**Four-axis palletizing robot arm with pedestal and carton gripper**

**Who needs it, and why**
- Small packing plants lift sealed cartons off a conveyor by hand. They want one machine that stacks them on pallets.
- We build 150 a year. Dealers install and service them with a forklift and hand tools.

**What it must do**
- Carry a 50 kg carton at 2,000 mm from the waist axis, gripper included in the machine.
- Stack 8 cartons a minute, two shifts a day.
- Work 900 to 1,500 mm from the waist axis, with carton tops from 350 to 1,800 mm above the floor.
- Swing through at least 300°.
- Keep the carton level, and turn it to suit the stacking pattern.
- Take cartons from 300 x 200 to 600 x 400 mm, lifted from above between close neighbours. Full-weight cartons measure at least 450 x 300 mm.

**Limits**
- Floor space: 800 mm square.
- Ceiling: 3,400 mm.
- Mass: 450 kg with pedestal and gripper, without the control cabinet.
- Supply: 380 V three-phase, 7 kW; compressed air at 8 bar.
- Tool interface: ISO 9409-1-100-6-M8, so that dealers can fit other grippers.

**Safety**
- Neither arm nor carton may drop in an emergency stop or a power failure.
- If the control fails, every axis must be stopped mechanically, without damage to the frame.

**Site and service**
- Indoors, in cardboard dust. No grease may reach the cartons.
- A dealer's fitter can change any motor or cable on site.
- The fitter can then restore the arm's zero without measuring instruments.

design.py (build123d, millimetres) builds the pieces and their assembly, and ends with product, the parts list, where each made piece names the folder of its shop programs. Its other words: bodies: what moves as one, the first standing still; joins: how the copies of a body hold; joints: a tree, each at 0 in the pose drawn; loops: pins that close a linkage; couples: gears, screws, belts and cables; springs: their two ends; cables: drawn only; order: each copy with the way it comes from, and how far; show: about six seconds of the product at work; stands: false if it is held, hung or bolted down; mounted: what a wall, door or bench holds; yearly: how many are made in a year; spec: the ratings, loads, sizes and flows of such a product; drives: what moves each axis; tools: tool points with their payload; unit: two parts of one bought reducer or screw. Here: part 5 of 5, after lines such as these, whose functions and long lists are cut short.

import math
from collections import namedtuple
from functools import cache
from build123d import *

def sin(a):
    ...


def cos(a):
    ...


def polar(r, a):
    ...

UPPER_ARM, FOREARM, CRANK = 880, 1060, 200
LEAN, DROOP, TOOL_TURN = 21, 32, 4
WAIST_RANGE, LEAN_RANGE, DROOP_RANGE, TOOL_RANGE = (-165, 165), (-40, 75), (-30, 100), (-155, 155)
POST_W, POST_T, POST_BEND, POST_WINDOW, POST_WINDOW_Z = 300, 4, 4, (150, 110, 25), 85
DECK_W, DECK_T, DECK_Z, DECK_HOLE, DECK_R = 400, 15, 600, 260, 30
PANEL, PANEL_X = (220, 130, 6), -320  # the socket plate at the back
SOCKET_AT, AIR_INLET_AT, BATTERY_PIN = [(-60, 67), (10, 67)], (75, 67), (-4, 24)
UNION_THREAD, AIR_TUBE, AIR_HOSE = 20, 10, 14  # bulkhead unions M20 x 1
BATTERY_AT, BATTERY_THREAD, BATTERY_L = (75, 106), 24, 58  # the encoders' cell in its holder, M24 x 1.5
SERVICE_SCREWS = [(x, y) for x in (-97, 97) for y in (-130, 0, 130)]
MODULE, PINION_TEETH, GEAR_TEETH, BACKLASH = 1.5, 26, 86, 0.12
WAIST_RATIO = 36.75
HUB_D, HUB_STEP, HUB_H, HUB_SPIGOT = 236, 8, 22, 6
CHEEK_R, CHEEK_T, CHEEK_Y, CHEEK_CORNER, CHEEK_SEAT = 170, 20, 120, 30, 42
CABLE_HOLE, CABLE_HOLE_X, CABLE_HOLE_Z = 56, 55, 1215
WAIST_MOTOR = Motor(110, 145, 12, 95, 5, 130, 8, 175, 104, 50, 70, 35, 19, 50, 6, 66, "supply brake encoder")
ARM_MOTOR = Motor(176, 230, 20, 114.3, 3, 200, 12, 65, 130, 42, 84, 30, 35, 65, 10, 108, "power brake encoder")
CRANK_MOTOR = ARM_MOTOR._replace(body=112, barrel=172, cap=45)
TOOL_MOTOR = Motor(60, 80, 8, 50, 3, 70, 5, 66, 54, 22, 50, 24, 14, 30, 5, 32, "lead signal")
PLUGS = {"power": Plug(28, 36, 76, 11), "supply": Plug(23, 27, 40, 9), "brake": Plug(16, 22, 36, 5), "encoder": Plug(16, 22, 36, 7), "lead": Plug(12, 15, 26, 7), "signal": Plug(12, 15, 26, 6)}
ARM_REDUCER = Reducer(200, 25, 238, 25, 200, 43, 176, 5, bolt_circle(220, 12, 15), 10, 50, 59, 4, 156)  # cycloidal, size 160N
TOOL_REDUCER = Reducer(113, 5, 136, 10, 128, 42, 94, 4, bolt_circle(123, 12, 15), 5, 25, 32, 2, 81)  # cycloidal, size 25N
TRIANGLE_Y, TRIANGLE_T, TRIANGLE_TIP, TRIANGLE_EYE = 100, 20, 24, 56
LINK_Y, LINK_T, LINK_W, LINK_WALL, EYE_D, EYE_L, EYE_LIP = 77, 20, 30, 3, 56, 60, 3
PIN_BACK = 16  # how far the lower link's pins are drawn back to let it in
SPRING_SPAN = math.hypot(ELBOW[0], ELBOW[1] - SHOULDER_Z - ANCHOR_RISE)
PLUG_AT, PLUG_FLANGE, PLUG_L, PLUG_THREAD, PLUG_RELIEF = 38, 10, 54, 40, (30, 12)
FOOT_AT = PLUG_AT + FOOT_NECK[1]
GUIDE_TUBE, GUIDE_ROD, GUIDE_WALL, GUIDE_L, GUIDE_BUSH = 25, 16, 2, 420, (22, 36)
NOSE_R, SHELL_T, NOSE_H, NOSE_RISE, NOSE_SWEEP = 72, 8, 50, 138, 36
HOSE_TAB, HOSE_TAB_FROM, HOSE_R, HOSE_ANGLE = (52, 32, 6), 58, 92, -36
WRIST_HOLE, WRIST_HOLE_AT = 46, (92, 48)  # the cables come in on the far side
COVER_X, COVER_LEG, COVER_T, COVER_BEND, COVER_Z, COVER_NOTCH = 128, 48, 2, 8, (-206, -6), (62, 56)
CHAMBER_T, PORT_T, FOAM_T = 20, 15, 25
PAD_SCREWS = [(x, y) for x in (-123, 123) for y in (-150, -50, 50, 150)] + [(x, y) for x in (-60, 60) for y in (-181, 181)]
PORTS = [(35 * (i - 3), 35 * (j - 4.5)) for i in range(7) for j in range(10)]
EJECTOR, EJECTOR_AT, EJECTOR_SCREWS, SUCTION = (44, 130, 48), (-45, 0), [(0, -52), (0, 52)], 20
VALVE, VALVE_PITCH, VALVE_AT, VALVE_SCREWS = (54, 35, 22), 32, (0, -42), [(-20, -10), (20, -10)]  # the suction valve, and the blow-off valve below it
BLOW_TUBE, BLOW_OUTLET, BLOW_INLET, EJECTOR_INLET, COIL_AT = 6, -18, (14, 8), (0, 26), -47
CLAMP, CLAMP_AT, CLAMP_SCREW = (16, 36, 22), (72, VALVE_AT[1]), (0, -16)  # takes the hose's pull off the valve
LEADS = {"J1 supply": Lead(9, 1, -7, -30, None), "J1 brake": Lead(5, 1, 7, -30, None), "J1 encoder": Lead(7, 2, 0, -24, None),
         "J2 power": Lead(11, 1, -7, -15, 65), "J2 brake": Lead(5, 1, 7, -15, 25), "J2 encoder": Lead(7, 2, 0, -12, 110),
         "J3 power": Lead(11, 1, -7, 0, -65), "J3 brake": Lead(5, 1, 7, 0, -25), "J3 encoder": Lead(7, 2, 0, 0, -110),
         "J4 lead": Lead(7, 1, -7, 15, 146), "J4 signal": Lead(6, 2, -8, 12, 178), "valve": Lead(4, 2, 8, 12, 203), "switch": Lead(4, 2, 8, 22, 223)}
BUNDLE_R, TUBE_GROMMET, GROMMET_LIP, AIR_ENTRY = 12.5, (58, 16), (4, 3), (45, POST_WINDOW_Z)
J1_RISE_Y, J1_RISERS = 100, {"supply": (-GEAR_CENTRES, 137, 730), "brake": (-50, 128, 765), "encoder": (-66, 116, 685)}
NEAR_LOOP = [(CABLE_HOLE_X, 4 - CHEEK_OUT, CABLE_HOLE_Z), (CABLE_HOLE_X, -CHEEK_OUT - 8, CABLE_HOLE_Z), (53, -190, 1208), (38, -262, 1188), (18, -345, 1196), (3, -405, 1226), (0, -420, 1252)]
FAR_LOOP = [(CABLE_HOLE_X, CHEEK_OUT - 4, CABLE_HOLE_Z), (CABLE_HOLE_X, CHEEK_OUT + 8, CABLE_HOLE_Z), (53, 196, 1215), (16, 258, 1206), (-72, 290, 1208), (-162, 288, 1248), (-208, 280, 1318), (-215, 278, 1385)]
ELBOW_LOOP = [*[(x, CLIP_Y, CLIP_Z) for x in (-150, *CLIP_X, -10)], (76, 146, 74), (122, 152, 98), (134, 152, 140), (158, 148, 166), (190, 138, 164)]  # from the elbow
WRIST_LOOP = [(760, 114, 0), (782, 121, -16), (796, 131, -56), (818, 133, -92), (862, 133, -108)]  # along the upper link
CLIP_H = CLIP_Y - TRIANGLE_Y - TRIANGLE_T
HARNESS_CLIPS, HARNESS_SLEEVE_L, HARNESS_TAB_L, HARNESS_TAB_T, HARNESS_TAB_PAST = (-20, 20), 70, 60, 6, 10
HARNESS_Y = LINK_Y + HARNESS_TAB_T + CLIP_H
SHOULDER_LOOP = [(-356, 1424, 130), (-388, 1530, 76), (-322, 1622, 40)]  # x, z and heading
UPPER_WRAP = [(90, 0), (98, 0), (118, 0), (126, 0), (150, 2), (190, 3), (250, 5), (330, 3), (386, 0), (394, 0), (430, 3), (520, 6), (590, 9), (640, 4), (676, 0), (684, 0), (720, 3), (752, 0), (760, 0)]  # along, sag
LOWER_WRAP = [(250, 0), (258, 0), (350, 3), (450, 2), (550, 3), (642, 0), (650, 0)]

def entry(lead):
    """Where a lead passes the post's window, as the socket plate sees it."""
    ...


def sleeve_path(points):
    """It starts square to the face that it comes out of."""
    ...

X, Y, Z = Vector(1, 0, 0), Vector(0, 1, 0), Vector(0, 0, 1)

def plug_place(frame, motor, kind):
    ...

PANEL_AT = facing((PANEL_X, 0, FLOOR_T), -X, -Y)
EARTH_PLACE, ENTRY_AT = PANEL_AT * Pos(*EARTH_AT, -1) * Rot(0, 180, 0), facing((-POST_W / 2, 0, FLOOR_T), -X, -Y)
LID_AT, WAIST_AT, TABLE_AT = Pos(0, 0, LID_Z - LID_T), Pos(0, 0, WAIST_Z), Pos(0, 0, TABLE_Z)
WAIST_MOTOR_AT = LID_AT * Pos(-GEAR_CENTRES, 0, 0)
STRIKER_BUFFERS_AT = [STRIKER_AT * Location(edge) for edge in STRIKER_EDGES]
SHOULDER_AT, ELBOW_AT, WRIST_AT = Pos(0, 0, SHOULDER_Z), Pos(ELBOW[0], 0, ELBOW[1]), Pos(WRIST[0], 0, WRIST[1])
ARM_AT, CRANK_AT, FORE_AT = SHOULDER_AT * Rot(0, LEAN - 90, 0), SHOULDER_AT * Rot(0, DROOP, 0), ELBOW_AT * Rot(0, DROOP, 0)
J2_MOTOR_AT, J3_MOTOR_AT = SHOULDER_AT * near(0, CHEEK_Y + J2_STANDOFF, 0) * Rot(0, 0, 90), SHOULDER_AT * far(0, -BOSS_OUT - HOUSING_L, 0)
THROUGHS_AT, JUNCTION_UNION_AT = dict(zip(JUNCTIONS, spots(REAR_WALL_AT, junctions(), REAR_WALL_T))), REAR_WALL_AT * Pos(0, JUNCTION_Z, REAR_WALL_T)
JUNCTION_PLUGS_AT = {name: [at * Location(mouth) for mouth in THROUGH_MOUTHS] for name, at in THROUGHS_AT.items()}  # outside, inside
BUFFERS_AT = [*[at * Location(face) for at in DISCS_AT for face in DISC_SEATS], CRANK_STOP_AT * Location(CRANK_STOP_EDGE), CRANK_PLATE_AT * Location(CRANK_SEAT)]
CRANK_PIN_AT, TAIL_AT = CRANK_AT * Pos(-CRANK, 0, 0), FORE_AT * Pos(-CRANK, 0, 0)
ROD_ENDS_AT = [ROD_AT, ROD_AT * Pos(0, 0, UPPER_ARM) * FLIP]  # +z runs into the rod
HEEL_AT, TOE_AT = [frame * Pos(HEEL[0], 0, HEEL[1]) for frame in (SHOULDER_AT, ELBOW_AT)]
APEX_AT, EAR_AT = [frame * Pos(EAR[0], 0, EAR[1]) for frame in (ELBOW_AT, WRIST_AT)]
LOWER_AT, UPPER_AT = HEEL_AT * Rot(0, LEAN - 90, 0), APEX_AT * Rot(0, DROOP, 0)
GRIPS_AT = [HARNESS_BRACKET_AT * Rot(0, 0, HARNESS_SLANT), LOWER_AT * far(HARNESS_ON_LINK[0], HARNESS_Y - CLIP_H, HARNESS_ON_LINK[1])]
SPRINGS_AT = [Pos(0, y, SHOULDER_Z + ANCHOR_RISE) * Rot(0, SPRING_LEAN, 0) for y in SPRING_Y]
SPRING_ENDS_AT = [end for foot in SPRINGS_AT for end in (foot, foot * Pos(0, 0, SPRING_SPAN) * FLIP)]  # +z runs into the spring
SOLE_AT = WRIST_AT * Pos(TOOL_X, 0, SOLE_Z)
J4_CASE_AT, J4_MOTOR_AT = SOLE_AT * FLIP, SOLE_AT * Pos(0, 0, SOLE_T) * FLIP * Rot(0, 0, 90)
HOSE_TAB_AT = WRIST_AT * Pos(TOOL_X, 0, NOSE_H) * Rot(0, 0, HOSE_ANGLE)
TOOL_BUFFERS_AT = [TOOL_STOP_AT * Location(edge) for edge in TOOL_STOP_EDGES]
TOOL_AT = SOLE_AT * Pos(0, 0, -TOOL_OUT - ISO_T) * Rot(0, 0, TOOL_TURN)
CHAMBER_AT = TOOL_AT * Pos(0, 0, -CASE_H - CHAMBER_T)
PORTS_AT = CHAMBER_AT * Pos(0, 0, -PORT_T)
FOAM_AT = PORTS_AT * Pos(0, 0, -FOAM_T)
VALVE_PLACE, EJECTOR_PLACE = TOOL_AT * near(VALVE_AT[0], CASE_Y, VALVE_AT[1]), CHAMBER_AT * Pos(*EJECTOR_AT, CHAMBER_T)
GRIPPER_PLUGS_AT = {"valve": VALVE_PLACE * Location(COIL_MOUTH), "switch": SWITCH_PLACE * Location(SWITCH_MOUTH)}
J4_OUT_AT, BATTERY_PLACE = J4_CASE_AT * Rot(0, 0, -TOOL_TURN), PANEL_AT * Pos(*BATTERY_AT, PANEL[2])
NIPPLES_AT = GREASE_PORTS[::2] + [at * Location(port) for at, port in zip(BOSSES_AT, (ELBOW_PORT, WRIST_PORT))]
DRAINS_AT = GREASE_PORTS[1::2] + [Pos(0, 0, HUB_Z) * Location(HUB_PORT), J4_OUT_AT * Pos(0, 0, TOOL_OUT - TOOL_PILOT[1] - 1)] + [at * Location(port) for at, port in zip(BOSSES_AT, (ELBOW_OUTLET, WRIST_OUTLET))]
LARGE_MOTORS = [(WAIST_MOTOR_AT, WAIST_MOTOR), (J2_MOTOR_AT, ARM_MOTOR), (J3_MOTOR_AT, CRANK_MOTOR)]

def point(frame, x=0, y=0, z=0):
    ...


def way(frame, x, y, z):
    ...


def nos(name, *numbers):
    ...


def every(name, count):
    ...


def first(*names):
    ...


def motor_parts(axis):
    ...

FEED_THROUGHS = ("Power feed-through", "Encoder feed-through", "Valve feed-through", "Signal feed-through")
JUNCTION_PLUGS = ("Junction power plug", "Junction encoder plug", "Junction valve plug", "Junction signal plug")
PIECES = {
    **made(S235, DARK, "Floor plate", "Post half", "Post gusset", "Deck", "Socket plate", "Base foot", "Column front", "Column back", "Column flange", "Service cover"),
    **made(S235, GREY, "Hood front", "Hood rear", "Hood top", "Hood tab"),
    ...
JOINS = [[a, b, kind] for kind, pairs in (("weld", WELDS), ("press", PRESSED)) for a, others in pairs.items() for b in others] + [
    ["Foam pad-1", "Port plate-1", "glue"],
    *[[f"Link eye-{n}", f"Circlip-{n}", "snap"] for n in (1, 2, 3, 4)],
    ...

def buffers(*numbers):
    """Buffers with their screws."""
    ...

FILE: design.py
def harness_grip(n):
    """One end of the shoulder's loop: its sleeve, clips and screws."""
    return [f"Harness sleeve-{n}", *nos("Sleeve clip", 2 * n + 1, 2 * n + 2), *nos("Clip screw, thread lock", 2 * n + 1, 2 * n + 2)]


BODIES = {
    "base": first("Floor plate"),
    "J1 rotor": first("J1 motor rotor", "Waist pinion", "Seal sleeve", "Pinion washer", "Pinion sealing ring", "Pinion screw, thread lock"),
    "waist gear": first("Waist gear", "J1 reducer input") + every("Gear screw, thread lock", 6),
    "turret": first("J1 reducer carrier", "Waist hub", "Hub O-ring", "Cable tube", "Tube grommet", "Turret plate", "Near cheek", "Far cheek", "Cheek boss", "Turret wall", "Rear wall", "Link anchor", "Stop pin", "Crank stop",
                    "Cheek stay", "Stay lid", "Harness bracket",
                    "Striker", "Zero pin", *FEED_THROUGHS, "Junction union", "Shoulder reducer case", "Crank reducer case",
                    "Motor adapter", "Motor housing", "J2 motor stator", "J2 brake", "J2 encoder", "J3 motor stator", "J3 brake", "J3 encoder", "Near cable sleeve", "Far cable sleeve",
                    "Link pin", "Pin spacer", "Pin washer", "Pin nut, thread lock", "Link bearing inner")
    + [copy for name in ("Hub pin", "Striker buffer", "Striker screw, thread lock", "Sleeve bracket", "Grommet", *JUNCTION_PLUGS) for copy in every(name, 2)]
    + every("Turret screw, thread lock", 8) + every("Turret gusset", 2) + every("Bracket screw, thread lock", 4) + buffers(5) + harness_grip(1)
    + every("Shoulder O-ring", 2) + every("J2 case screw", 12) + every("J3 case screw", 12) + every("Adapter screw", 12) + every("Housing screw", 12) + ["Drain plug-5"]
    + every("Input seal", 2) + every("Shoulder motor screw", 8) + every("Power plug", 2) + [copy for name in ("Brake plug", "Encoder plug", "Grease nipple", "Drain plug") for copy in nos(name, 2, 3)]
    + every("Spring anchor", 2) + every("Anchor screw, thread lock", 4) + every("Spring pin", 2) + nos("Spring nut, thread lock", 1, 2) + nos("Spring rod ball", 1, 3),
    "J2 rotor": first("J2 motor rotor", "J2 input gear", "Input sealing ring", "Input screw, thread lock"),
    "J3 rotor": first("J3 motor rotor", "J3 input gear") + ["Input sealing ring-2", "Input screw, thread lock-2"],
    "upper arm": first("Drum", "Drum web", "Arm bulkhead", "Fork block", "Fork plate", "Far fork plate", "Zero mark", "Shoulder reducer carrier", "Output dowel",
                       "Elbow shaft", "Elbow washer", "Elbow collar", "Elbow sleeve", "Elbow bush", "Elbow nut, thread lock", "Triangle sleeve")
    + [copy for name in ("Drum disc", "Tongue cap", "Arm shell", "Mark screw, thread lock", "Elbow bearing cone", "Triangle bearing inner", "Triangle shim") for copy in every(name, 2)]
    + every("J2 output screw, thread lock", 9) + buffers(1, 2, 3, 4) + nos("Spring rod ball", 2, 4) + nos("Spring nut, thread lock", 3, 4),
    "crank": first("Crank", "Crank boss", "Crank pin", "Drive rod ball", "Crank reducer carrier") + ["Output dowel-2", "Pin washer-5", "Pin nut, thread lock-5"]
    + every("J3 output screw, thread lock", 9) + first("Outer crank O-ring", "Inner crank O-ring") + buffers(6),
    "drive rod": first("Drive rod") + every("Rod block", 2) + every("Drive rod end", 2) + every("Rod jam nut", 2),
    "forearm": first("Forearm back", "Forearm belly", "Deep rib", "Shallow rib", "Elbow boss", "Wrist boss", "Tail pin", "Tail washer", "Tail nut, thread lock") + ["Drive rod ball-2"] + nos("Grease nipple", 5, 6) + nos("Drain plug", 7, 8)
    + [copy for name in ("Forearm side", "Tail boss", "Elbow bearing cup", "Elbow seal", "Wrist bearing cup", "Wrist seal") for copy in every(name, 2)],
    "triangle": first("Triangle", "Triangle hub", "Elbow cable sleeve") + every("Triangle bearing outer", 2) + every("Sleeve clip", 2) + every("Clip screw, thread lock", 2)
    + [copy for name in ("Link pin", "Pin spacer", "Pin washer", "Pin nut, thread lock", "Link bearing inner") for copy in nos(name, 2, 3)],
    "lower link": first("Lower link", "Lower cable wrap", "Harness tab") + harness_grip(2) + [copy for name in ("Link eye", "Link bearing outer", "Circlip", "Cable tie") for copy in nos(name, 1, 2)],
    "upper link": first("Upper link", "Upper cable wrap", "Wrist cable sleeve") + [copy for name in ("Link eye", "Link bearing outer", "Circlip") for copy in nos(name, 3, 4)] + nos("Cable tie", 3, 4, 5, 6, 7),
    "wrist": first("Wrist shell", "Wrist grommet", "J4 power plug", "J4 encoder plug", "Wrist sole", "Wrist lug", "Hose tab", "Ear spacer", "Ear pin", "Wrist collar", "Wrist sleeve", "Wrist bush", "Wrist shaft", "J4 motor stator", "J4 encoder",
                   "J4 reducer case", "J4 O-ring", "J4 seal")
    + ["Tool stop-1", *nos("Striker buffer", 3, 4), "Hose union-1", "Grease nipple-4", "Drain plug-4", "Link bearing inner-4", "Pin spacer-4", "Pin washer-4", "Pin nut, thread lock-4"] + every("J4 motor screw, thread lock", 4) + every("J4 case screw, thread lock", 12)
    + [copy for name in ("Wrist bearing cone", "Wrist cap", "Wrist cap screw, thread lock") for copy in every(name, 2)],
    "J4 rotor": first("J4 motor rotor", "J4 input gear", "J4 sealing ring", "J4 input screw, thread lock"),
    "gripper": first("J4 reducer carrier", "Tool flange", "Tool dowel", "Flange pin", "Gripper top", "Centring ring", "Gripper near side", "Gripper far side", "Gripper back", "Gripper cover",
                     "Chamber plate", "Pad gasket", "Port plate", "Foam pad", "Vacuum ejector", "Ejector O-ring", "Vacuum switch", "Solenoid valve", "Valve plug", "Gripper plug", "Hose clamp", "Clamp screw, thread lock") + ["Drain plug-6"]
    + [copy for name in ("Gripper foot", "Gripper rib", "Pad mount", "Ejector screw, thread lock", "Valve screw, thread lock") for copy in every(name, 2)] + every("Tool flange screw, thread lock", 6) + every("Gripper screw, thread lock", 6)
    + every("Cover screw, thread lock", 5) + every("Mount screw, thread lock", 4) + every("Mount side screw, thread lock", 4) + every("Check valve", len(PORTS)) + every("Pad screw, thread lock", len(PAD_SCREWS)),
}
SPRING_END = ("Spring rod end", "Spring jam nut", "Hose clip")
for n, name in enumerate(("near spring", "far spring"), 1):
    BODIES[f"{name} foot"] = [f"{part}-{2 * n - 1}" for part in SPRING_END] + [f"{part}-{n}" for part in ("Foot plug", "Guide tube", "Guide bush", "Balance spring", "Bellows")]
    BODIES[f"{name} head"] = [f"{part}-{2 * n}" for part in SPRING_END] + [f"Head plug-{n}", f"Guide rod-{n}"]

LEVEL, UPRIGHT = [0, 1, 0], [0, 0, 1]
ALONG_ARM, BEHIND_ARM, ALONG_FOREARM, ABOVE_FOREARM = way(ARM_AT, 1, 0, 0), way(ARM_AT, 0, 0, 1), way(FORE_AT, 1, 0, 0), way(FORE_AT, 0, 0, 1)
ALONG_SPRING = way(SPRINGS_AT[0], 0, 0, 1)

def hinge(name, on, moves, at, axis=LEVEL, limits=None, pose=0):
    return {"name": name, "type": "hinge", "on": on, "moves": moves, "at": point(at), "axis": axis, **({"range": [v - pose for v in limits]} if limits else {})}


# The controller ties shoulder and crank together, so that the arms stay within ARM_ANGLE: just outside it the crank's boss meets
# the buffers of the near disc. Each range is given by itself
JOINTS = [
    hinge("waist", "base", "turret", WAIST_AT, UPRIGHT, WAIST_RANGE),
    hinge("shoulder", "turret", "upper arm", SHOULDER_AT, LEVEL, LEAN_RANGE, LEAN),
    hinge("crank", "turret", "crank", SHOULDER_AT, LEVEL, DROOP_RANGE, DROOP),
    hinge("tool", "wrist", "gripper", SOLE_AT, UPRIGHT, TOOL_RANGE, TOOL_TURN),
    hinge("elbow", "upper arm", "forearm", ELBOW_AT),
    hinge("wrist pivot", "forearm", "wrist", WRIST_AT),
    hinge("drive rod", "crank", "drive rod", CRANK_PIN_AT),
    hinge("triangle", "upper arm", "triangle", ELBOW_AT * Pos(0, TRIANGLE_Y, 0)),
    hinge("lower link", "turret", "lower link", HEEL_AT * Pos(0, LINK_Y + LINK_T / 2, 0)),
    hinge("upper link", "triangle", "upper link", APEX_AT * Pos(0, LINK_Y + LINK_T / 2, 0)),
    hinge("waist gear", "base", "waist gear", WAIST_AT, UPRIGHT),
    hinge("J1 rotor", "base", "J1 rotor", WAIST_MOTOR_AT, UPRIGHT),
    hinge("J2 rotor", "turret", "J2 rotor", J2_MOTOR_AT),
    hinge("J3 rotor", "turret", "J3 rotor", J3_MOTOR_AT),
    hinge("J4 rotor", "wrist", "J4 rotor", J4_MOTOR_AT, UPRIGHT),
    *[joint for name, at in zip(("near spring", "far spring"), SPRINGS_AT) for joint in (
        hinge(name, "turret", f"{name} foot", at),
        {"name": f"{name} stretch", "type": "slide", "on": f"{name} foot", "moves": f"{name} head", "at": point(at, z=FOOT_AT + PLUG_L + GUIDE_L), "axis": ALONG_SPRING})],
]
LOOPS = [{"between": pair, "at": point(at), "axis": LEVEL} for pair, at in (
    (["drive rod", "forearm"], TAIL_AT), (["lower link", "triangle"], TOE_AT * Pos(0, LINK_Y + LINK_T / 2, 0)), (["upper link", "wrist"], EAR_AT * Pos(0, LINK_Y + LINK_T / 2, 0)),
    (["near spring head", "upper arm"], SPRING_ENDS_AT[1]), (["far spring head", "upper arm"], SPRING_ENDS_AT[3]))]

# ---------------------------------------------------------------- Cables and air
# The cabinet (left out) holds isolator, a breaker for each of the four servo drives, the fused 24 V supply, the air's lockable shut-off valve, filter, regulator,
# receiver and pressure switch, PLC and the two-channel safety relay, through which the stop buttons, gate and scanner cut the drives' torque and the
# brakes' 24 V. It reaches the robot at two keyed sockets of different sizes and an air inlet on the pedestal.
# The leads are made up with their plugs, and let down through the waist's tube by their other ends, whose crimped contacts click into the sockets.
# Those of the arm are parted at the turret's rear wall, so that they are changed without opening the pedestal; the gripper unplugs by itself.
#   Rail                       Source               Load                           Cable
#   400 V 3~, 16 A peak        drive 1, socket 1    J1 motor, 2 kW                 4 x 1.5 mm2 with earth, 9 mm
#   400 V 3~, 16 A peak        drive 2, socket 1    J2 motor, 2 kW                 4 x 2.5 mm2 with earth, 11 mm
#   400 V 3~, 16 A peak        drive 3, socket 1    J3 motor, 2.5 kW               4 x 2.5 mm2 with earth, 11 mm
#   400 V 3~, 3.6 A peak       drive 4, socket 1    J4 motor, 400 W                4 x 0.75 mm2 with earth, 7 mm
#   24 V, 0.9 + 1.3 + 1.3 A    brake relays         brakes of J1, J2 and J3        2 x 0.75 mm2 each, 5 mm
#   5 V, 0.2 A each            drives, socket 2     four encoders                  3 shielded pairs each, 7 mm (J4: 6 mm)
#   3.6 V, 0.2 mA              cell by the sockets  the encoders' turn counters    2 x 0.34 mm2, 4 mm, to their third pairs behind socket 2
#   24 V, 0.13 A each          three PLC outputs    suction on, off; blow-off      4 x 0.25 mm2, 4 mm
#   24 V, 0.03 A               PLC input            vacuum switch                  3 x 0.34 mm2, 4 mm
#   earth                      socket 1             pedestal and column            6 mm2 to its own screw, 5 mm; each motor by the earth core of its cable
#   air, 8 bar set down to 6   inlet                valves, then ejector           10 mm tube, 14 mm hose, 6 mm blow-off
# A pulse opens the suction valve and another shuts it. It stays as it is without power, so a stop keeps a carton held, and an empty gripper uses no air.
# The blow-off valve is open only while it is powered. If the air fails, the receiver feeds the ejector while the carton is set down;
# if the hose goes, the ejector's non-return valve and the shut blow-off valve leave only the carton's own leak.
def stations(body, frame, *rows):
    """Rows of (x, y, z, direction) in a frame."""
    return [(body, Vector(point(frame, x, y, z)), Vector(way(frame, *Vector(direction).normalized()))) for x, y, z, direction in rows]


def through_sleeve(body, frame, points, count):
    path = sleeve_path(points)
    return stations(body, frame, *[(*path @ (k / count), path % (k / count)) for k in range(count + 1)])


def strand(route, side, u, v=0):
    """One cable of a bundle: u toward side and v across it, carried along the route without a twist."""
    beside = []
    for body, at, direction in route:
        side = (side - direction * side.dot(direction)).normalized()
        beside.append((body, at + side * u + direction.cross(side) * v, direction))
    return beside


def plug_tail(body, place, kind="signal"):
    return stations(body, place, (0, 0, PLUGS[kind].length, -Z), (0, 0, 0.85 * PLUGS[kind].length, -Z))


def into_plug(body, frame, motor, kind):
    return plug_tail(body, plug_place(frame, motor, kind), kind)


def backward(route):
    return [(body, at, -direction) for body, at, direction in route[::-1]]


def through_entry(at):
    return stations("base", ENTRY_AT, (*at, GROMMET_LIP[1], -Z), (*at, -POST_T - GROMMET_LIP[1], -Z))


def riser(r, angle):
    """Up the post and the column, free to twist, and through the waist's tube."""
    x, y = polar(r, angle)
    return stations("base", Location(), (x, y, 300, Z)) + stations("turret", TABLE_AT, (x, y, HUB_SPIGOT + TUBE_GROMMET[1], Z))


def from_socket(name):
    """From a socket's back through the post's window, and up to the turret if it goes there."""
    lead = LEADS[name]
    x, y = SOCKET_AT[lead.socket - 1]
    return stations("base", PANEL_AT, (x + lead.u, y + lead.v, PANEL[2] - 20, -Z)) + through_entry(entry(lead)) + (riser(BUNDLE_R, lead.angle) if lead.angle else [])


def cable(d, finish, route):
    return {"d": d, "finish": finish, "through": [[body, [round(v, 2) for v in at], [round(v, 4) for v in direction]] for body, at, direction in route]}


WORLD = Location()
NEAR_RUN = stations("turret", WORLD, (34, -62, 1198, (0.5, -1, 0.3)), (CABLE_HOLE_X, -CHEEK_Y + 5, CABLE_HOLE_Z, -Y)) + through_sleeve("turret", WORLD, NEAR_LOOP, 5)[1:]  # under the discs' heels
FAR_RUN = stations("turret", WORLD, (34, 62, 1198, (0.5, 1, 0.3)), (CABLE_HOLE_X, CHEEK_Y - 5, CABLE_HOLE_Z, Y)) + through_sleeve("turret", WORLD, FAR_LOOP, 7)[1:]
BESIDE_LINK = LINK_Y + LINK_T + 5.5
ARM_RUN = [  # with a slack loop at shoulder, elbow and wrist
    *stations("turret", GRIPS_AT[0], *[(end * HARNESS_SLEEVE_L / 2, 0, CLIP_H, -X) for end in (1, -1)]),
    *stations("turret", WORLD, *[(x, HARNESS_Y, z, (cos(heading), 0, sin(heading))) for x, z, heading in SHOULDER_LOOP]),
    *stations("lower link", GRIPS_AT[1], *[(end * HARNESS_SLEEVE_L / 2, 0, CLIP_H, X) for end in (-1, 1)]),
    *stations("lower link", LOWER_AT, (LOWER_WRAP[0][0], BESIDE_LINK, 0, X), (LOWER_WRAP[-1][0] + 10, BESIDE_LINK, 0, X), (UPPER_ARM - 70, 150, 45, (1, 0.1, -0.05))),
    *through_sleeve("triangle", ELBOW_AT, ELBOW_LOOP, 8),
    *stations("upper link", UPPER_AT, (UPPER_WRAP[3][0], BESIDE_LINK, 0, X), (UPPER_WRAP[-3][0], BESIDE_LINK, 0, X)),
    *through_sleeve("upper link", UPPER_AT, WRIST_LOOP, 3)[1:],
    *stations("wrist", WRIST_AT, (-35, 155, 70, (0.1, 0.25, -1)), (25, 168, 15, X), (86, 128, 40, (0.25, -0.9, 0.3)), (WRIST_HOLE_AT[0], NOSE_R - 2, WRIST_HOLE_AT[1], -Y)),
]
OVER_J4 = stations("wrist", WRIST_AT, (100, -10, 58, (0.4, -1, 0.3)), (150, -46, 92, (1, 0, 0.7)), (222, -48, 128, (1, -0.1, 0)))
HOSE_LOOP = [  # long enough to wind round the reducer at either end of the tool's range
    *stations("wrist", WRIST_AT, (270, -104, -42, (0.25, -0.8, -1)), (305, -194, -135, (0.4, -0.55, -1))),
    *stations("gripper", TOOL_AT, (171, -207, -110, (0.7, 0.6, -0.3)), (199, -59, -91, (0, 1, 0.25)), (COVER_X, 56, -40, (-1, 0.35, 0.1))),
]
VALVE_PORT = stations("gripper", VALVE_PLACE, *[(x, 0, VALVE[2] / 2, -X) for x in (CLAMP_AT[0] + CLAMP[0] / 2, VALVE[0] / 2 + 20, VALVE[0] / 2 + 8)])
RUBBER, TUBE = "black rubber", "#ecebf0 plastic"


def motor_cable(axis, kind, route, body, frame, motor):
    return cable(LEADS[f"{axis} {kind}"].d, RUBBER, from_socket(f"{axis} {kind}") + route + into_plug(body, frame, motor, kind))


def shoulder_cables(axis, run, frame, motor):
    return [motor_cable(axis, kind, strand(run, Z, *offset)[:last], "turret", frame, motor) for kind, offset, last in (("power", (0, 0), None), ("brake", (9, 0), -1), ("encoder", (-7, 7), None))]


def arm_cables(name, finish, v, end):
    """From the pedestal to the rear wall, and from there along the arm."""
    outside, inside = [plug_tail("turret", at) for at in JUNCTION_PLUGS_AT[name]]
    return [cable(LEADS[name].d, RUBBER, from_socket(name) + inside), cable(LEADS[name].d, finish, backward(outside) + strand(ARM_RUN, Y, 0, v) + end)]


def gripper_cables(name, v, beside, *inside):
    wrist = strand(OVER_J4, Z, 7.5, beside) + stations("wrist", HOSE_TAB_AT, (HOSE_R + 24, beside, 0, -Z))
    return arm_cables(name, TUBE, v, wrist + strand(HOSE_LOOP, X, -9, beside) + stations("gripper", TOOL_AT, *inside) + plug_tail("gripper", GRIPPER_PLUGS_AT[name]))


def valve_tube(d, outlet, inlet):
    return cable(d, TUBE, stations("gripper", VALVE_PLACE, *[(outlet, -VALVE[1] / 2 - VALVE_PITCH - z, VALVE[2] / 2, -Y) for z in (8, 20)]) + stations("gripper", EJECTOR_PLACE, *[(*inlet, EJECTOR[2] + z, -Z) for z in (20, 4)]))


CABLES = [
    *[motor_cable("J1", kind, stations("base", WORLD, (x, J1_RISE_Y, 300, Z), (x, J1_RISE_Y, DECK_Z + DECK_T, Z), (x, y, z, Z)), "base", WAIST_MOTOR_AT, WAIST_MOTOR)
      for kind, (x, y, z) in J1_RISERS.items()],
    *shoulder_cables("J2", FAR_RUN, J2_MOTOR_AT, ARM_MOTOR),
    *shoulder_cables("J3", NEAR_RUN, J3_MOTOR_AT, CRANK_MOTOR),
    *[run for kind, v in (("lead", -9), ("signal", 8.5)) for run in arm_cables(f"J4 {kind}", RUBBER, v, into_plug("wrist", J4_MOTOR_AT, TOOL_MOTOR, kind))],
    *gripper_cables("valve", 13.5, -2.5, (10, 2, -46, (-1, -0.3, 0)), (COIL_AT + 22, -4, VALVE_AT[1], -X)),
    *gripper_cables("switch", -14.5, 2.5, (30, 0, -100, (-0.3, -0.5, -1))),
    cable(AIR_TUBE, TUBE, stations("base", PANEL_AT, (*AIR_INLET_AT, PANEL[2] - 16, -Z)) + through_entry(AIR_ENTRY) + riser(0, 0) + stations("turret", JUNCTION_UNION_AT, *[(0, 0, -z, Z) for z in (24, 16)])),
    cable(AIR_TUBE, TUBE, stations("turret", JUNCTION_UNION_AT, *[(0, 0, z, Z) for z in (10, 22)]) + ARM_RUN + OVER_J4 + stations("wrist", HOSE_TAB_AT, *[(HOSE_R, 0, HOSE_TAB[2] + z, -Z) for z in (22, 10)])),
    cable(AIR_HOSE, TUBE, stations("wrist", HOSE_TAB_AT, *[(HOSE_R, 0, HOSE_TAB[2] - z, -Z) for z in (16, 26)]) + HOSE_LOOP + VALVE_PORT),
    valve_tube(AIR_TUBE, 0, EJECTOR_INLET), valve_tube(BLOW_TUBE, BLOW_OUTLET, BLOW_INLET),
    cable(4, RUBBER, stations("base", BATTERY_PLACE, (0, 0, -BATTERY_L, -Z), (-30, 0, -BATTERY_L - 28, -X))
          + stations("base", PANEL_AT, *[(SOCKET_AT[1][0] + BATTERY_PIN[0], SOCKET_AT[1][1] + BATTERY_PIN[1], PANEL[2] - z, Z) for z in (BATTERY_L - 5, 20)])),
    cable(5, "#9bb52c plastic", stations("base", EARTH_PLACE, *[(0, -y, 3.6, -Y) for y in (17, 27)])
          + stations("base", PANEL_AT, (-102, 45, -42, -Z), (-81, 36, -66, (1, -0.4, 0)), (SOCKET_AT[0][0], 28, -42, Z), (SOCKET_AT[0][0], 28, PANEL[2] - 20, Z))),
]

# ---------------------------------------------------------------- Order of assembly
ABOVE, BELOW, NEAR, FAR, FRONT, REAR = [0, 0, 1], [0, 0, -1], [0, -1, 0], [0, 1, 0], [1, 0, 0], [-1, 0, 0]


def corner(angle):
    return way(Rot(0, 0, angle), 1, 0, 0)


def times(direction, length):
    return [round(length * v, 3) for v in direction]


def put(copies, direction=None, travel=60, *onward):
    """One step; onward: further (direction, travel) moves, from its place outward."""
    copies = [copies] if isinstance(copies, str) else copies
    if onward:
        return {"put": copies, "path": [times(*move) for move in ((direction, travel), *onward)]}
    return {"put": copies, **({"from": direction, "travel": travel} if direction else {})}


def group(name, *steps):
    return {"group": name, "steps": list(steps)}


def fitted(copies, how):
    return {"put": copies, "in_place": how}


def outward(frame):
    return way(frame, 0, 0, 1)


def either_side(names, travel=40):
    """Copy 1 of each from the near side, copy 2 from the far side."""
    return [put([f"{name}-{n}" for name in names], side, travel) for n, side in ((1, NEAR), (2, FAR))]


def nipple_in(n):
    return put(f"Grease nipple-{n}", outward(NIPPLES_AT[n - 1]), 20)


def drain_in(n):
    return put(f"Drain plug-{n}", outward(DRAINS_AT[n - 1]), 20)


def grease_ports(n):
    return [nipple_in(n), drain_in(n)]


def buffer_steps(*numbers):
    return [put(copies, outward(BUFFERS_AT[n - 1]), 40) for n in numbers for copies in (buffers(n)[:1], buffers(n)[1:])]


def motor_plugs(n):
    at, _ = LARGE_MOTORS[n - 1]
    return put([f"Power plug-{n - 1}" if n > 1 else "J1 power plug-1", f"Brake plug-{n}", f"Encoder plug-{n}"], way(at, 0, 1, 0), 15)


def geared(axis, ring, screw, front):
    """A motor with its reducer's input gear on."""
    return group(f"{axis} motor", put(motor_parts(axis)), put(f"{axis} input gear-1", front, 80), put(ring, front, 100), put(screw, front, 100))


def studded(name, nut, n, at):
    """A rod end with its jam nut on."""
    return group(f"{name} end {n}", put(nos(f"{name} end", n) + nos(f"{name} ball", n)), put(f"{nut}-{n}", outward(at), 50))


def link_steps(name, eyes, along, *more):
    return group(name.lower(), put(f"{name}-1"), put(f"Link eye-{eyes[0]}", times(along, -1)), put(f"Link eye-{eyes[1]}", along),
                 *[put([f"Link bearing outer-{n}", f"Link bearing inner-{n}"], FAR, 30) for n in eyes], put(nos("Circlip", *eyes), FAR, 20), *more)


def pins_back(step, *numbers):
    """The forearm's tail stands close before the lower link, so its pins are drawn back until they just carry their spacers, and then go home."""
    return {**step, "aside": {pin: times(FAR, PIN_BACK) for pin in nos("Link pin", *numbers)}}


def spring_steps(name, n):
    foot, head, down = 2 * n - 1, 2 * n, times(ALONG_SPRING, -1)
    return [
        group(f"{name} rod", put(f"Head plug-{n}"), put(f"Guide rod-{n}", down)),
        studded("Spring rod", "Spring jam nut", foot, SPRING_ENDS_AT[foot - 1]),
        studded("Spring rod", "Spring jam nut", head, SPRING_ENDS_AT[head - 1]),
        group(name, put(f"Foot plug-{n}"), put(f"Guide tube-{n}", ALONG_SPRING), put(f"Guide bush-{n}", ALONG_SPRING), put(f"Balance spring-{n}", ALONG_SPRING, 520),
              put(f"@{name} rod", ALONG_SPRING, 520), put(f"Bellows-{n}", ALONG_SPRING, 650), put(f"Hose clip-{foot}", down, 60), put(f"Hose clip-{head}", ALONG_SPRING, 20),
              put(f"@Spring rod end {foot}", down, 30), put(f"@Spring rod end {head}", ALONG_SPRING, 30)),
    ]


TOOL_FRONT, TOOL_NEAR, TOOL_FAR = way(TOOL_AT, 1, 0, 0), way(TOOL_AT, 0, -1, 0), way(TOOL_AT, 0, 1, 0)
# Each weldment is stress-relieved, machined and painted before anything is fitted to it, the cables are drawn in before their sleeves and grommets are shut,
# and reducers and pivots are filled with grease last; none of this has a step of its own
ORDER = [
    put("Floor plate-1"), put("Post half-1", ABOVE), put("Post half-2", REAR), put(every("Post gusset", 8), ABOVE, 600), put("Deck-1", ABOVE), put("Socket plate-1", ABOVE, 150),
    put(first("Panel socket", "Signal socket", "Air inlet", "Encoder battery"), REAR, 70), put(every("Socket screw", 8), REAR, 40), put("Earth washer-1", FRONT, 20), put("Earth terminal-1", FRONT, 20), put("Earth screw-1", FRONT, 20), fitted(first("Entry grommet"), "opened"),
    put(every("Base dowel", 2), ABOVE, 30),
    group("base", put("Base foot-1"), put("Column front-1", ABOVE), put("Column back-1", ABOVE, 360), put("Column flange-1", ABOVE), put(every("Lid dowel", 2), ABOVE, 30)),
    put("@base", ABOVE), put(every("Base screw", 8), ABOVE, 45), fitted(first("Edge strip"), "opened"),
    group("J1 reducer", put(first("J1 reducer case", "J1 reducer carrier", "J1 reducer input")), put("Waist gear-1", BELOW), put(every("Gear screw, thread lock", 6), BELOW), fitted(["J1 O-ring-1"], "opened")),
    group("pinion", put("Waist pinion-1"), put("Seal sleeve-1", BELOW, 30)),
    group("J1 motor", put(motor_parts("J1")), put("@pinion", ABOVE, 80), put("Pinion washer-1", ABOVE), put("Pinion sealing ring-1", ABOVE), put("Pinion screw, thread lock-1", ABOVE)),
    group("waist", put("Lid-1"), put(first("Waist ring", "Stop post", "Gauge pad"), ABOVE, 100), put("Tube seal-1", ABOVE, 80), put("Pinion seal-1", BELOW),
          put("@J1 reducer", ABOVE, 80), put(every("J1 case screw", 12), ABOVE, 90), put("@J1 motor", BELOW, 80), put(every("J1 motor screw", 4), BELOW, 280), motor_plugs(1),
          *grease_ports(1), put("Zero pointer-1", ABOVE, 130), put(every("Pointer screw", 2), ABOVE, 140)),
    put("@waist", ABOVE, 320), put(every("Lid screw", 8), ABOVE),
    group("hub", put("Waist hub-1"), put("Cable tube-1", ABOVE, 190), put("Hub pin-1", BELOW), put("Hub pin-2", ABOVE), drain_in(5), fitted(first("Hub O-ring", "Tube grommet"), "opened")),
    put("@hub", ABOVE, 180),
    group("link anchor", put("Link anchor-1"), put("Stop pin-1", NEAR)),
    group("near cheek", put("Near cheek-1"), put("Cheek boss-1", NEAR), put("Crank stop-1", FAR)),
    group("turret", put("Turret plate-1"), put("Far cheek-1", ABOVE), put("@link anchor", NEAR), put(first("Turret wall", "Rear wall"), NEAR, 300), put("@near cheek", NEAR),
          put(every("Turret gusset", 2), NEAR), put("Stay lid-1", FAR), put("Cheek stay-1", FAR), put("Harness bracket-1", REAR), put("Striker-1", BELOW), put(every("Striker screw, thread lock", 2), BELOW),
          *[put(f"Striker buffer-{n}", outward(at), 20) for n, at in enumerate(STRIKER_BUFFERS_AT, 1)], put("Zero pin-1", ABOVE, 30), fitted(every("Grommet", 2), "opened"),
          put(every("Sleeve bracket", 2), NEAR), put(every("Bracket screw, thread lock", 4), NEAR), put(first(*FEED_THROUGHS, "Junction union"), REAR), *buffer_steps(5)),
    put("@turret", ABOVE, 100), put(every("Turret screw, thread lock", 8), ABOVE, 520),
    *[put([f"{name}-{n}" for name in JUNCTION_PLUGS], side, 15) for n, side in ((1, REAR), (2, FRONT))],
    group("upper arm", put("Drum-1"), put("Drum web-1", FAR, 60), put("Arm shell-1", ALONG_ARM), put("Arm bulkhead-1", BEHIND_ARM), put("Arm shell-2", BEHIND_ARM, 120), put("Fork block-1", ALONG_ARM),
          *either_side(["Drum disc"]), *either_side(["Tongue cap"]), put("Fork plate-1", NEAR), put("Far fork plate-1", FAR), put("Output dowel-1", FAR),
          *buffer_steps(1, 2, 3, 4), put("Zero mark-1", NEAR), put(every("Mark screw, thread lock", 2), NEAR)),
    group("J2 reducer", put("Motor adapter-1"), put("Input seal-1", NEAR), *grease_ports(3), put("Shoulder O-ring-1", NEAR),
          put(first("Shoulder reducer case", "Shoulder reducer carrier"), NEAR), put(every("J2 case screw", 12), NEAR, 100)),
    # The upper arm hangs between the cheeks while its reducer goes in from the far side; its screws are driven through the near cheek and the drum.
    put("@upper arm", ALONG_ARM, 480), put("@J2 reducer", FAR, 120), put(every("Adapter screw", 12), FAR), put(every("J2 output screw, thread lock", 9), NEAR, 250),
    group("crank", put("Crank-1"), put("Crank boss-1", FAR), put("Crank pin-1", NEAR, 170), *buffer_steps(6)),
    put("@crank", times(ALONG_FOREARM, -1), 440),
    group("J3 reducer", put(first("Crank reducer case", "Crank reducer carrier")), put("Output dowel-2", FAR, 30), put(first("Outer crank O-ring", "Inner crank O-ring"), FAR, 30)),
    put("@J3 reducer", NEAR, 90), put(every("J3 case screw", 12), NEAR), put(every("J3 output screw, thread lock", 9), NEAR, 130), put("Shoulder O-ring-2", NEAR, 80),
    geared("J2", "Input sealing ring-1", "Input screw, thread lock-1", NEAR), put("@J2 motor", FAR, 130), put(nos("Shoulder motor screw", 1, 2, 3, 4), FAR, 220), motor_plugs(2),
    group("housing", put("Motor housing-1"), put("Input seal-2", FAR, 120), *grease_ports(2)),
    put("@housing", NEAR, 120), put(every("Housing screw", 12), NEAR, 140), geared("J3", "Input sealing ring-2", "Input screw, thread lock-2", FAR), put("@J3 motor", NEAR, 160), put(nos("Shoulder motor screw", 5, 6, 7, 8), NEAR, 260), motor_plugs(3),
    studded("Drive rod", "Rod jam nut", 1, ROD_ENDS_AT[0]), studded("Drive rod", "Rod jam nut", 2, ROD_ENDS_AT[1]),
    group("drive rod", put("Drive rod-1"), put("Rod block-1", times(ALONG_ARM, -1)), put("Rod block-2", ALONG_ARM), put("@Drive rod end 1", times(ALONG_ARM, -1)), put("@Drive rod end 2", ALONG_ARM)),
    put("@drive rod", FAR, 46, (BEHIND_ARM, 120)), put("Pin washer-5", FAR, 25, (REAR, 100)), put("Pin nut, thread lock-5", FAR, 22, (REAR, 100)),
    group("forearm", put("Forearm belly-1"), put(first("Deep rib", "Shallow rib"), ABOVE_FOREARM), put("Forearm side-1", NEAR), put("Forearm back-1", FAR, 120), put("Forearm side-2", FAR),
          put(first("Elbow boss", "Wrist boss"), FAR, 120), *either_side(["Tail boss"], 60),
          put(first("Elbow bearing cup", "Elbow bearing cone"), NEAR), put(first("Wrist bearing cup", "Wrist bearing cone"), NEAR), put(first("Elbow sleeve", "Wrist sleeve"), FAR, 100),
          put(["Elbow bearing cup-2", "Elbow bearing cone-2"], FAR), put(["Wrist bearing cup-2", "Wrist bearing cone-2"], FAR),
          *either_side(["Elbow seal", "Wrist seal"]), put(first("Elbow collar", "Wrist collar"), NEAR, 40), nipple_in(5), nipple_in(6), drain_in(7), drain_in(8)),
    put("@forearm", ALONG_ARM, 150), put("Elbow bush-1", FAR, 40),
    group("elbow shaft", put("Elbow shaft-1"), put("Elbow washer-1", FAR, 300)),
    put("@elbow shaft", NEAR, 290), put("Tail pin-1", FAR, 150), put("Tail washer-1", NEAR), put("Tail nut, thread lock-1", NEAR),
    geared("J4", "J4 sealing ring-1", "J4 input screw, thread lock-1", BELOW),
    group("tool flange", put("Tool flange-1"), put("Flange pin-1", ABOVE), put("Tool dowel-1", BELOW)),
    group("wrist", put("Wrist shell-1"), put("Wrist sole-1", BELOW), put("Tool stop-1", BELOW), put("Wrist lug-1", FRONT), put("Hose tab-1", ABOVE), put("Hose union-1", ABOVE), put("J4 seal-1", BELOW), *grease_ports(4),
          *[put(f"Striker buffer-{n}", outward(at), 20) for n, at in enumerate(TOOL_BUFFERS_AT, 3)],
          put(first("J4 O-ring"), BELOW), put(first("J4 reducer case", "J4 reducer carrier"), BELOW), put(every("J4 case screw, thread lock", 12), BELOW, 80),
          drain_in(6), put("@tool flange", BELOW), put(every("Tool flange screw, thread lock", 6), BELOW),
          put("@J4 motor", ABOVE, 280), put(every("J4 motor screw, thread lock", 4), ABOVE, 220), put(first("J4 power plug", "J4 encoder plug"), REAR, 15), put("Ear spacer-1", ABOVE), fitted(first("Wrist grommet"), "opened")),
    put("@wrist", ALONG_FOREARM, 150), put("Wrist bush-1", FAR, 40), put("Wrist shaft-1", NEAR, 160), *either_side(["Wrist cap"]), *either_side(["Wrist cap screw, thread lock"]),
    # Each spacer goes onto its pin when that is in its plate. The upper link is bolted to the triangle on the bench; as that goes onto the elbow shaft, the link's free eye goes onto the ear pin.
    link_steps("Upper link", (3, 4), ALONG_FOREARM),
    group("triangle", put("Triangle-1"), put("Triangle hub-1", NEAR), put(first("Triangle bearing outer", "Triangle bearing inner"), NEAR), put("Triangle sleeve-1", FAR),
          put(["Triangle bearing outer-2", "Triangle bearing inner-2"], FAR),
          put("Link pin-3", FAR, 80), put("Pin spacer-3", NEAR), put("@upper link", NEAR), put("Pin washer-3", NEAR), put("Pin nut, thread lock-3", NEAR)),
    put("Ear pin-1", NEAR, 200), put("Pin spacer-4", FAR), put("Triangle shim-1", FAR, 130),
    put("@triangle", FAR, 130), put("Triangle shim-2", FAR, 80), put("Elbow nut, thread lock-1", FAR, 80), put("Pin washer-4", FAR), put("Pin nut, thread lock-4", FAR),
    link_steps("Lower link", (1, 2), ALONG_ARM, put("Harness tab-1", BEHIND_ARM)),
    put(nos("Link pin", 1, 2), FAR, 80), put(nos("Pin spacer", 1, 2), NEAR, 42, (BEHIND_ARM, 80)), pins_back(put("@lower link", NEAR, 23, (BEHIND_ARM, 150)), 1, 2),
    put(nos("Pin washer", 1, 2), NEAR, 22, (BEHIND_ARM, 80)), put("Pin nut, thread lock-1", NEAR, 30), pins_back(put("Pin nut, thread lock-2", NEAR, 5, (BEHIND_ARM, 80)), 2),
    put(every("Spring anchor", 2), ABOVE), put(every("Anchor screw, thread lock", 4), ABOVE),
    *spring_steps("near spring", 1), *spring_steps("far spring", 2),
    {**put("@near spring", NEAR, 80), "turn": {"at": point(ELBOW_AT), "axis": LEVEL, "angle": 8}}, put("@far spring", FAR),
    put("Spring pin-1", FAR, 52, (BEHIND_ARM, 60)), put("Spring pin-2", FAR), put(nos("Spring nut, thread lock", 1, 3), NEAR, 30), put("Spring nut, thread lock-2", NEAR, 20, (ABOVE, 40)),
    put("Spring nut, thread lock-4", FAR, 30),
    group("gripper", put("Gripper top-1"), put("Gripper near side-1", TOOL_NEAR), put("Gripper back-1", BELOW, 300), put("Gripper far side-1", TOOL_FAR),
          put("Gripper foot-1", TOOL_FAR), put("Gripper foot-2", TOOL_NEAR), put("Gripper rib-1", TOOL_FAR), put("Gripper rib-2", TOOL_NEAR),
          put("Centring ring-1", ABOVE), put("Solenoid valve-1", TOOL_FRONT, 200), put("Hose clamp-1", TOOL_FRONT), put(every("Valve screw, thread lock", 2) + first("Clamp screw, thread lock"), TOOL_FAR)),
    put("@gripper", BELOW), put(every("Gripper screw, thread lock", 6), BELOW, 320), put("Valve plug-1", TOOL_NEAR, 15),
    group("pad", put("Port plate-1"), put(every("Check valve", len(PORTS)), ABOVE, 30), put("Pad gasket-1", ABOVE), put("Chamber plate-1", ABOVE), put(every("Pad screw, thread lock", len(PAD_SCREWS)), ABOVE),
          put("Foam pad-1", BELOW), put("Ejector O-ring-1", ABOVE), put(first("Vacuum ejector", "Vacuum switch"), ABOVE), put(every("Ejector screw, thread lock", 2), ABOVE), put("Gripper plug-1", ABOVE, 15)),
    put("Pad mount-1", TOOL_FAR), put("Pad mount-2", TOOL_NEAR), put(nos("Mount side screw, thread lock", 1, 3), TOOL_FAR), put(nos("Mount side screw, thread lock", 2, 4), TOOL_NEAR),
    put("@pad", BELOW, 150), put(nos("Mount screw, thread lock", 1, 2), ABOVE, 70, (TOOL_NEAR, 150)), put(nos("Mount screw, thread lock", 3, 4), ABOVE, 70, (TOOL_FAR, 150)),
    put("Gripper cover-1", TOOL_FRONT), put(nos("Cover screw, thread lock", 1, 2, 3), TOOL_NEAR, 20), put(nos("Cover screw, thread lock", 4, 5), TOOL_FAR, 20),
    *[put(nos(name, *numbers), side) for numbers, side in (((1, 2, 5, 6), FAR), ((3, 4), NEAR)) for name in ("Sleeve clip", "Clip screw, thread lock")],
    fitted(first("Near cable sleeve", "Far cable sleeve", "Lower cable wrap", "Upper cable wrap", "Elbow cable sleeve", "Wrist cable sleeve") + every("Harness sleeve", 2), "wound"), fitted(every("Cable tie", 7), "tied"),
    put("Service cover-1", REAR), put(every("Service screw, thread lock", len(SERVICE_SCREWS)), REAR, 20),
    group("front hood", put("Hood front-1"), put("Hood top-1", ABOVE), put(every("Hood tab", 4), corner(135), 80)), group("rear hood", put("Hood rear-1"), put("Hood top-2", ABOVE)),
    put("@front hood", corner(-45), 520), put("@rear hood", corner(135), 520), put(nos("Hood screw, thread lock", 1, 2), FAR, 20), put(nos("Hood screw, thread lock", 3, 4), REAR, 20),
    put(nos("Seam screw, thread lock", 1, 2), corner(45), 20), put(nos("Seam screw, thread lock", 3, 4), corner(225), 20),
]

WAIST_TOTAL = WAIST_RATIO * GEAR_TEETH / PINION_TEETH
EFFICIENCY = 0.8


def drive(joint, axis, rated, peak, ratio, most, speed, brake=True):
    """rated, peak: the motor's, the latter at its drive's current limit; most: what the reducer is rated for."""
    return {"joint": joint, "by": first(f"{axis} motor stator", f"{axis} motor rotor"), "rated": min(round(rated * ratio * EFFICIENCY), most), "peak": round(peak * ratio * EFFICIENCY), "speed": speed, "brake": brake}


# Within ARM_ANGLE, weight and payload ask 1,290 N m of the shoulder at most, of which the springs take up to 790, and 1,010 of the crank.
# At full reach they tilt the waist's bearing by 2,350 N m, and by 3,870 in a lift that comes to speed in 0.4 s; it is rated 3,920.
# The waist then swings 446 kg m2 with its rotor, and its peak brings that to speed in 0.3 s.
DRIVES = [drive("waist", "J1", 9.5, 27, WAIST_TOTAL, 1176, 100), drive("shoulder", "J2", 12.7, 32, ARM_REDUCER.ratio, 1600, 80), drive("crank", "J3", 16, 32, ARM_REDUCER.ratio, 1600, 80),
          drive("tool", "J4", 1.27, 3.8, TOOL_REDUCER.ratio, 245, 200, False)]

product = {
    "name": "Four-axis palletizing robot",
    "yearly": 150,
    "pieces": PIECES,
    "bodies": BODIES,
    "joins": JOINS,
    "joints": JOINTS,
    "loops": LOOPS,
    "couples": [
        {"follows": "waist gear", "drive": "waist", "ratio": WAIST_RATIO, "between": first("J1 reducer input", "J1 reducer carrier"), "unit": True},
        {"follows": "J1 rotor", "drive": "waist gear", "ratio": -GEAR_TEETH / PINION_TEETH, "between": first("Waist pinion", "Waist gear")},
        {"follows": "J2 rotor", "drive": "shoulder", "ratio": ARM_REDUCER.ratio, "between": first("J2 input gear", "Shoulder reducer carrier"), "unit": True},
        {"follows": "J3 rotor", "drive": "crank", "ratio": ARM_REDUCER.ratio, "between": first("J3 input gear", "Crank reducer carrier"), "unit": True},
        {"follows": "J4 rotor", "drive": "tool", "ratio": TOOL_REDUCER.ratio, "between": first("J4 input gear", "J4 reducer carrier"), "unit": True},
    ],
    "drives": DRIVES,
    "tools": [{"on": "Port plate-1", "at": point(FOAM_AT), "payload_kg": 50}],
    "springs": [{"copy": f"{part}-{n}", "from": [f"{name} foot", point(at, z=FOOT_AT + inset)], "to": [f"{name} head", point(at, z=SPRING_SPAN - PLUG_AT - inset)]}
                for n, (name, at) in enumerate(zip(("near spring", "far spring"), SPRINGS_AT), 1) for part, inset in (("Balance spring", PLUG_FLANGE), ("Bellows", 0))],
    "cables": CABLES,
    "order": ORDER,
    "show": [
        {"move": {"shoulder": 22, "crank": 14}, "seconds": 1},
        {"move": {"shoulder": -8, "crank": -22}, "seconds": 1},
        {"move": {"waist": 95, "tool": -95}, "seconds": 1.2},
        {"move": {"shoulder": 40, "crank": 6, "tool": -154}, "seconds": 1.2},
        {"move": {"shoulder": 5, "crank": -25}, "seconds": 0.8},
        {"move": {"waist": 0, "shoulder": 0, "crank": 0, "tool": 0}, "seconds": 1.2},
    ],
    "stands": False,
    "mounted": ["Floor plate-1"],
    "spec": {
        "grams": 450000,
        "volts": 380, "watts": 7000, "mates": [["Tool flange-1", "PCD 100"]],
        "work": [{"drive": row["joint"], "by": "motor", "out": out, "travel": high - low, "rated": 1000 * row["rated"]}
                 for row, out, (low, high) in zip(DRIVES[1:3], ("lower link", "upper link"), (LEAN_RANGE, DROOP_RANGE))],
        # The 0.8 bar is below the air's pressure, not above it
        "flows": [{"of": "air", "bar": 0.8, "in": point(PORTS_AT, *PORTS[0], 1), "out": point(CHAMBER_AT, *EJECTOR_AT, CHAMBER_T - 1), "bore": 2}],
    },
}
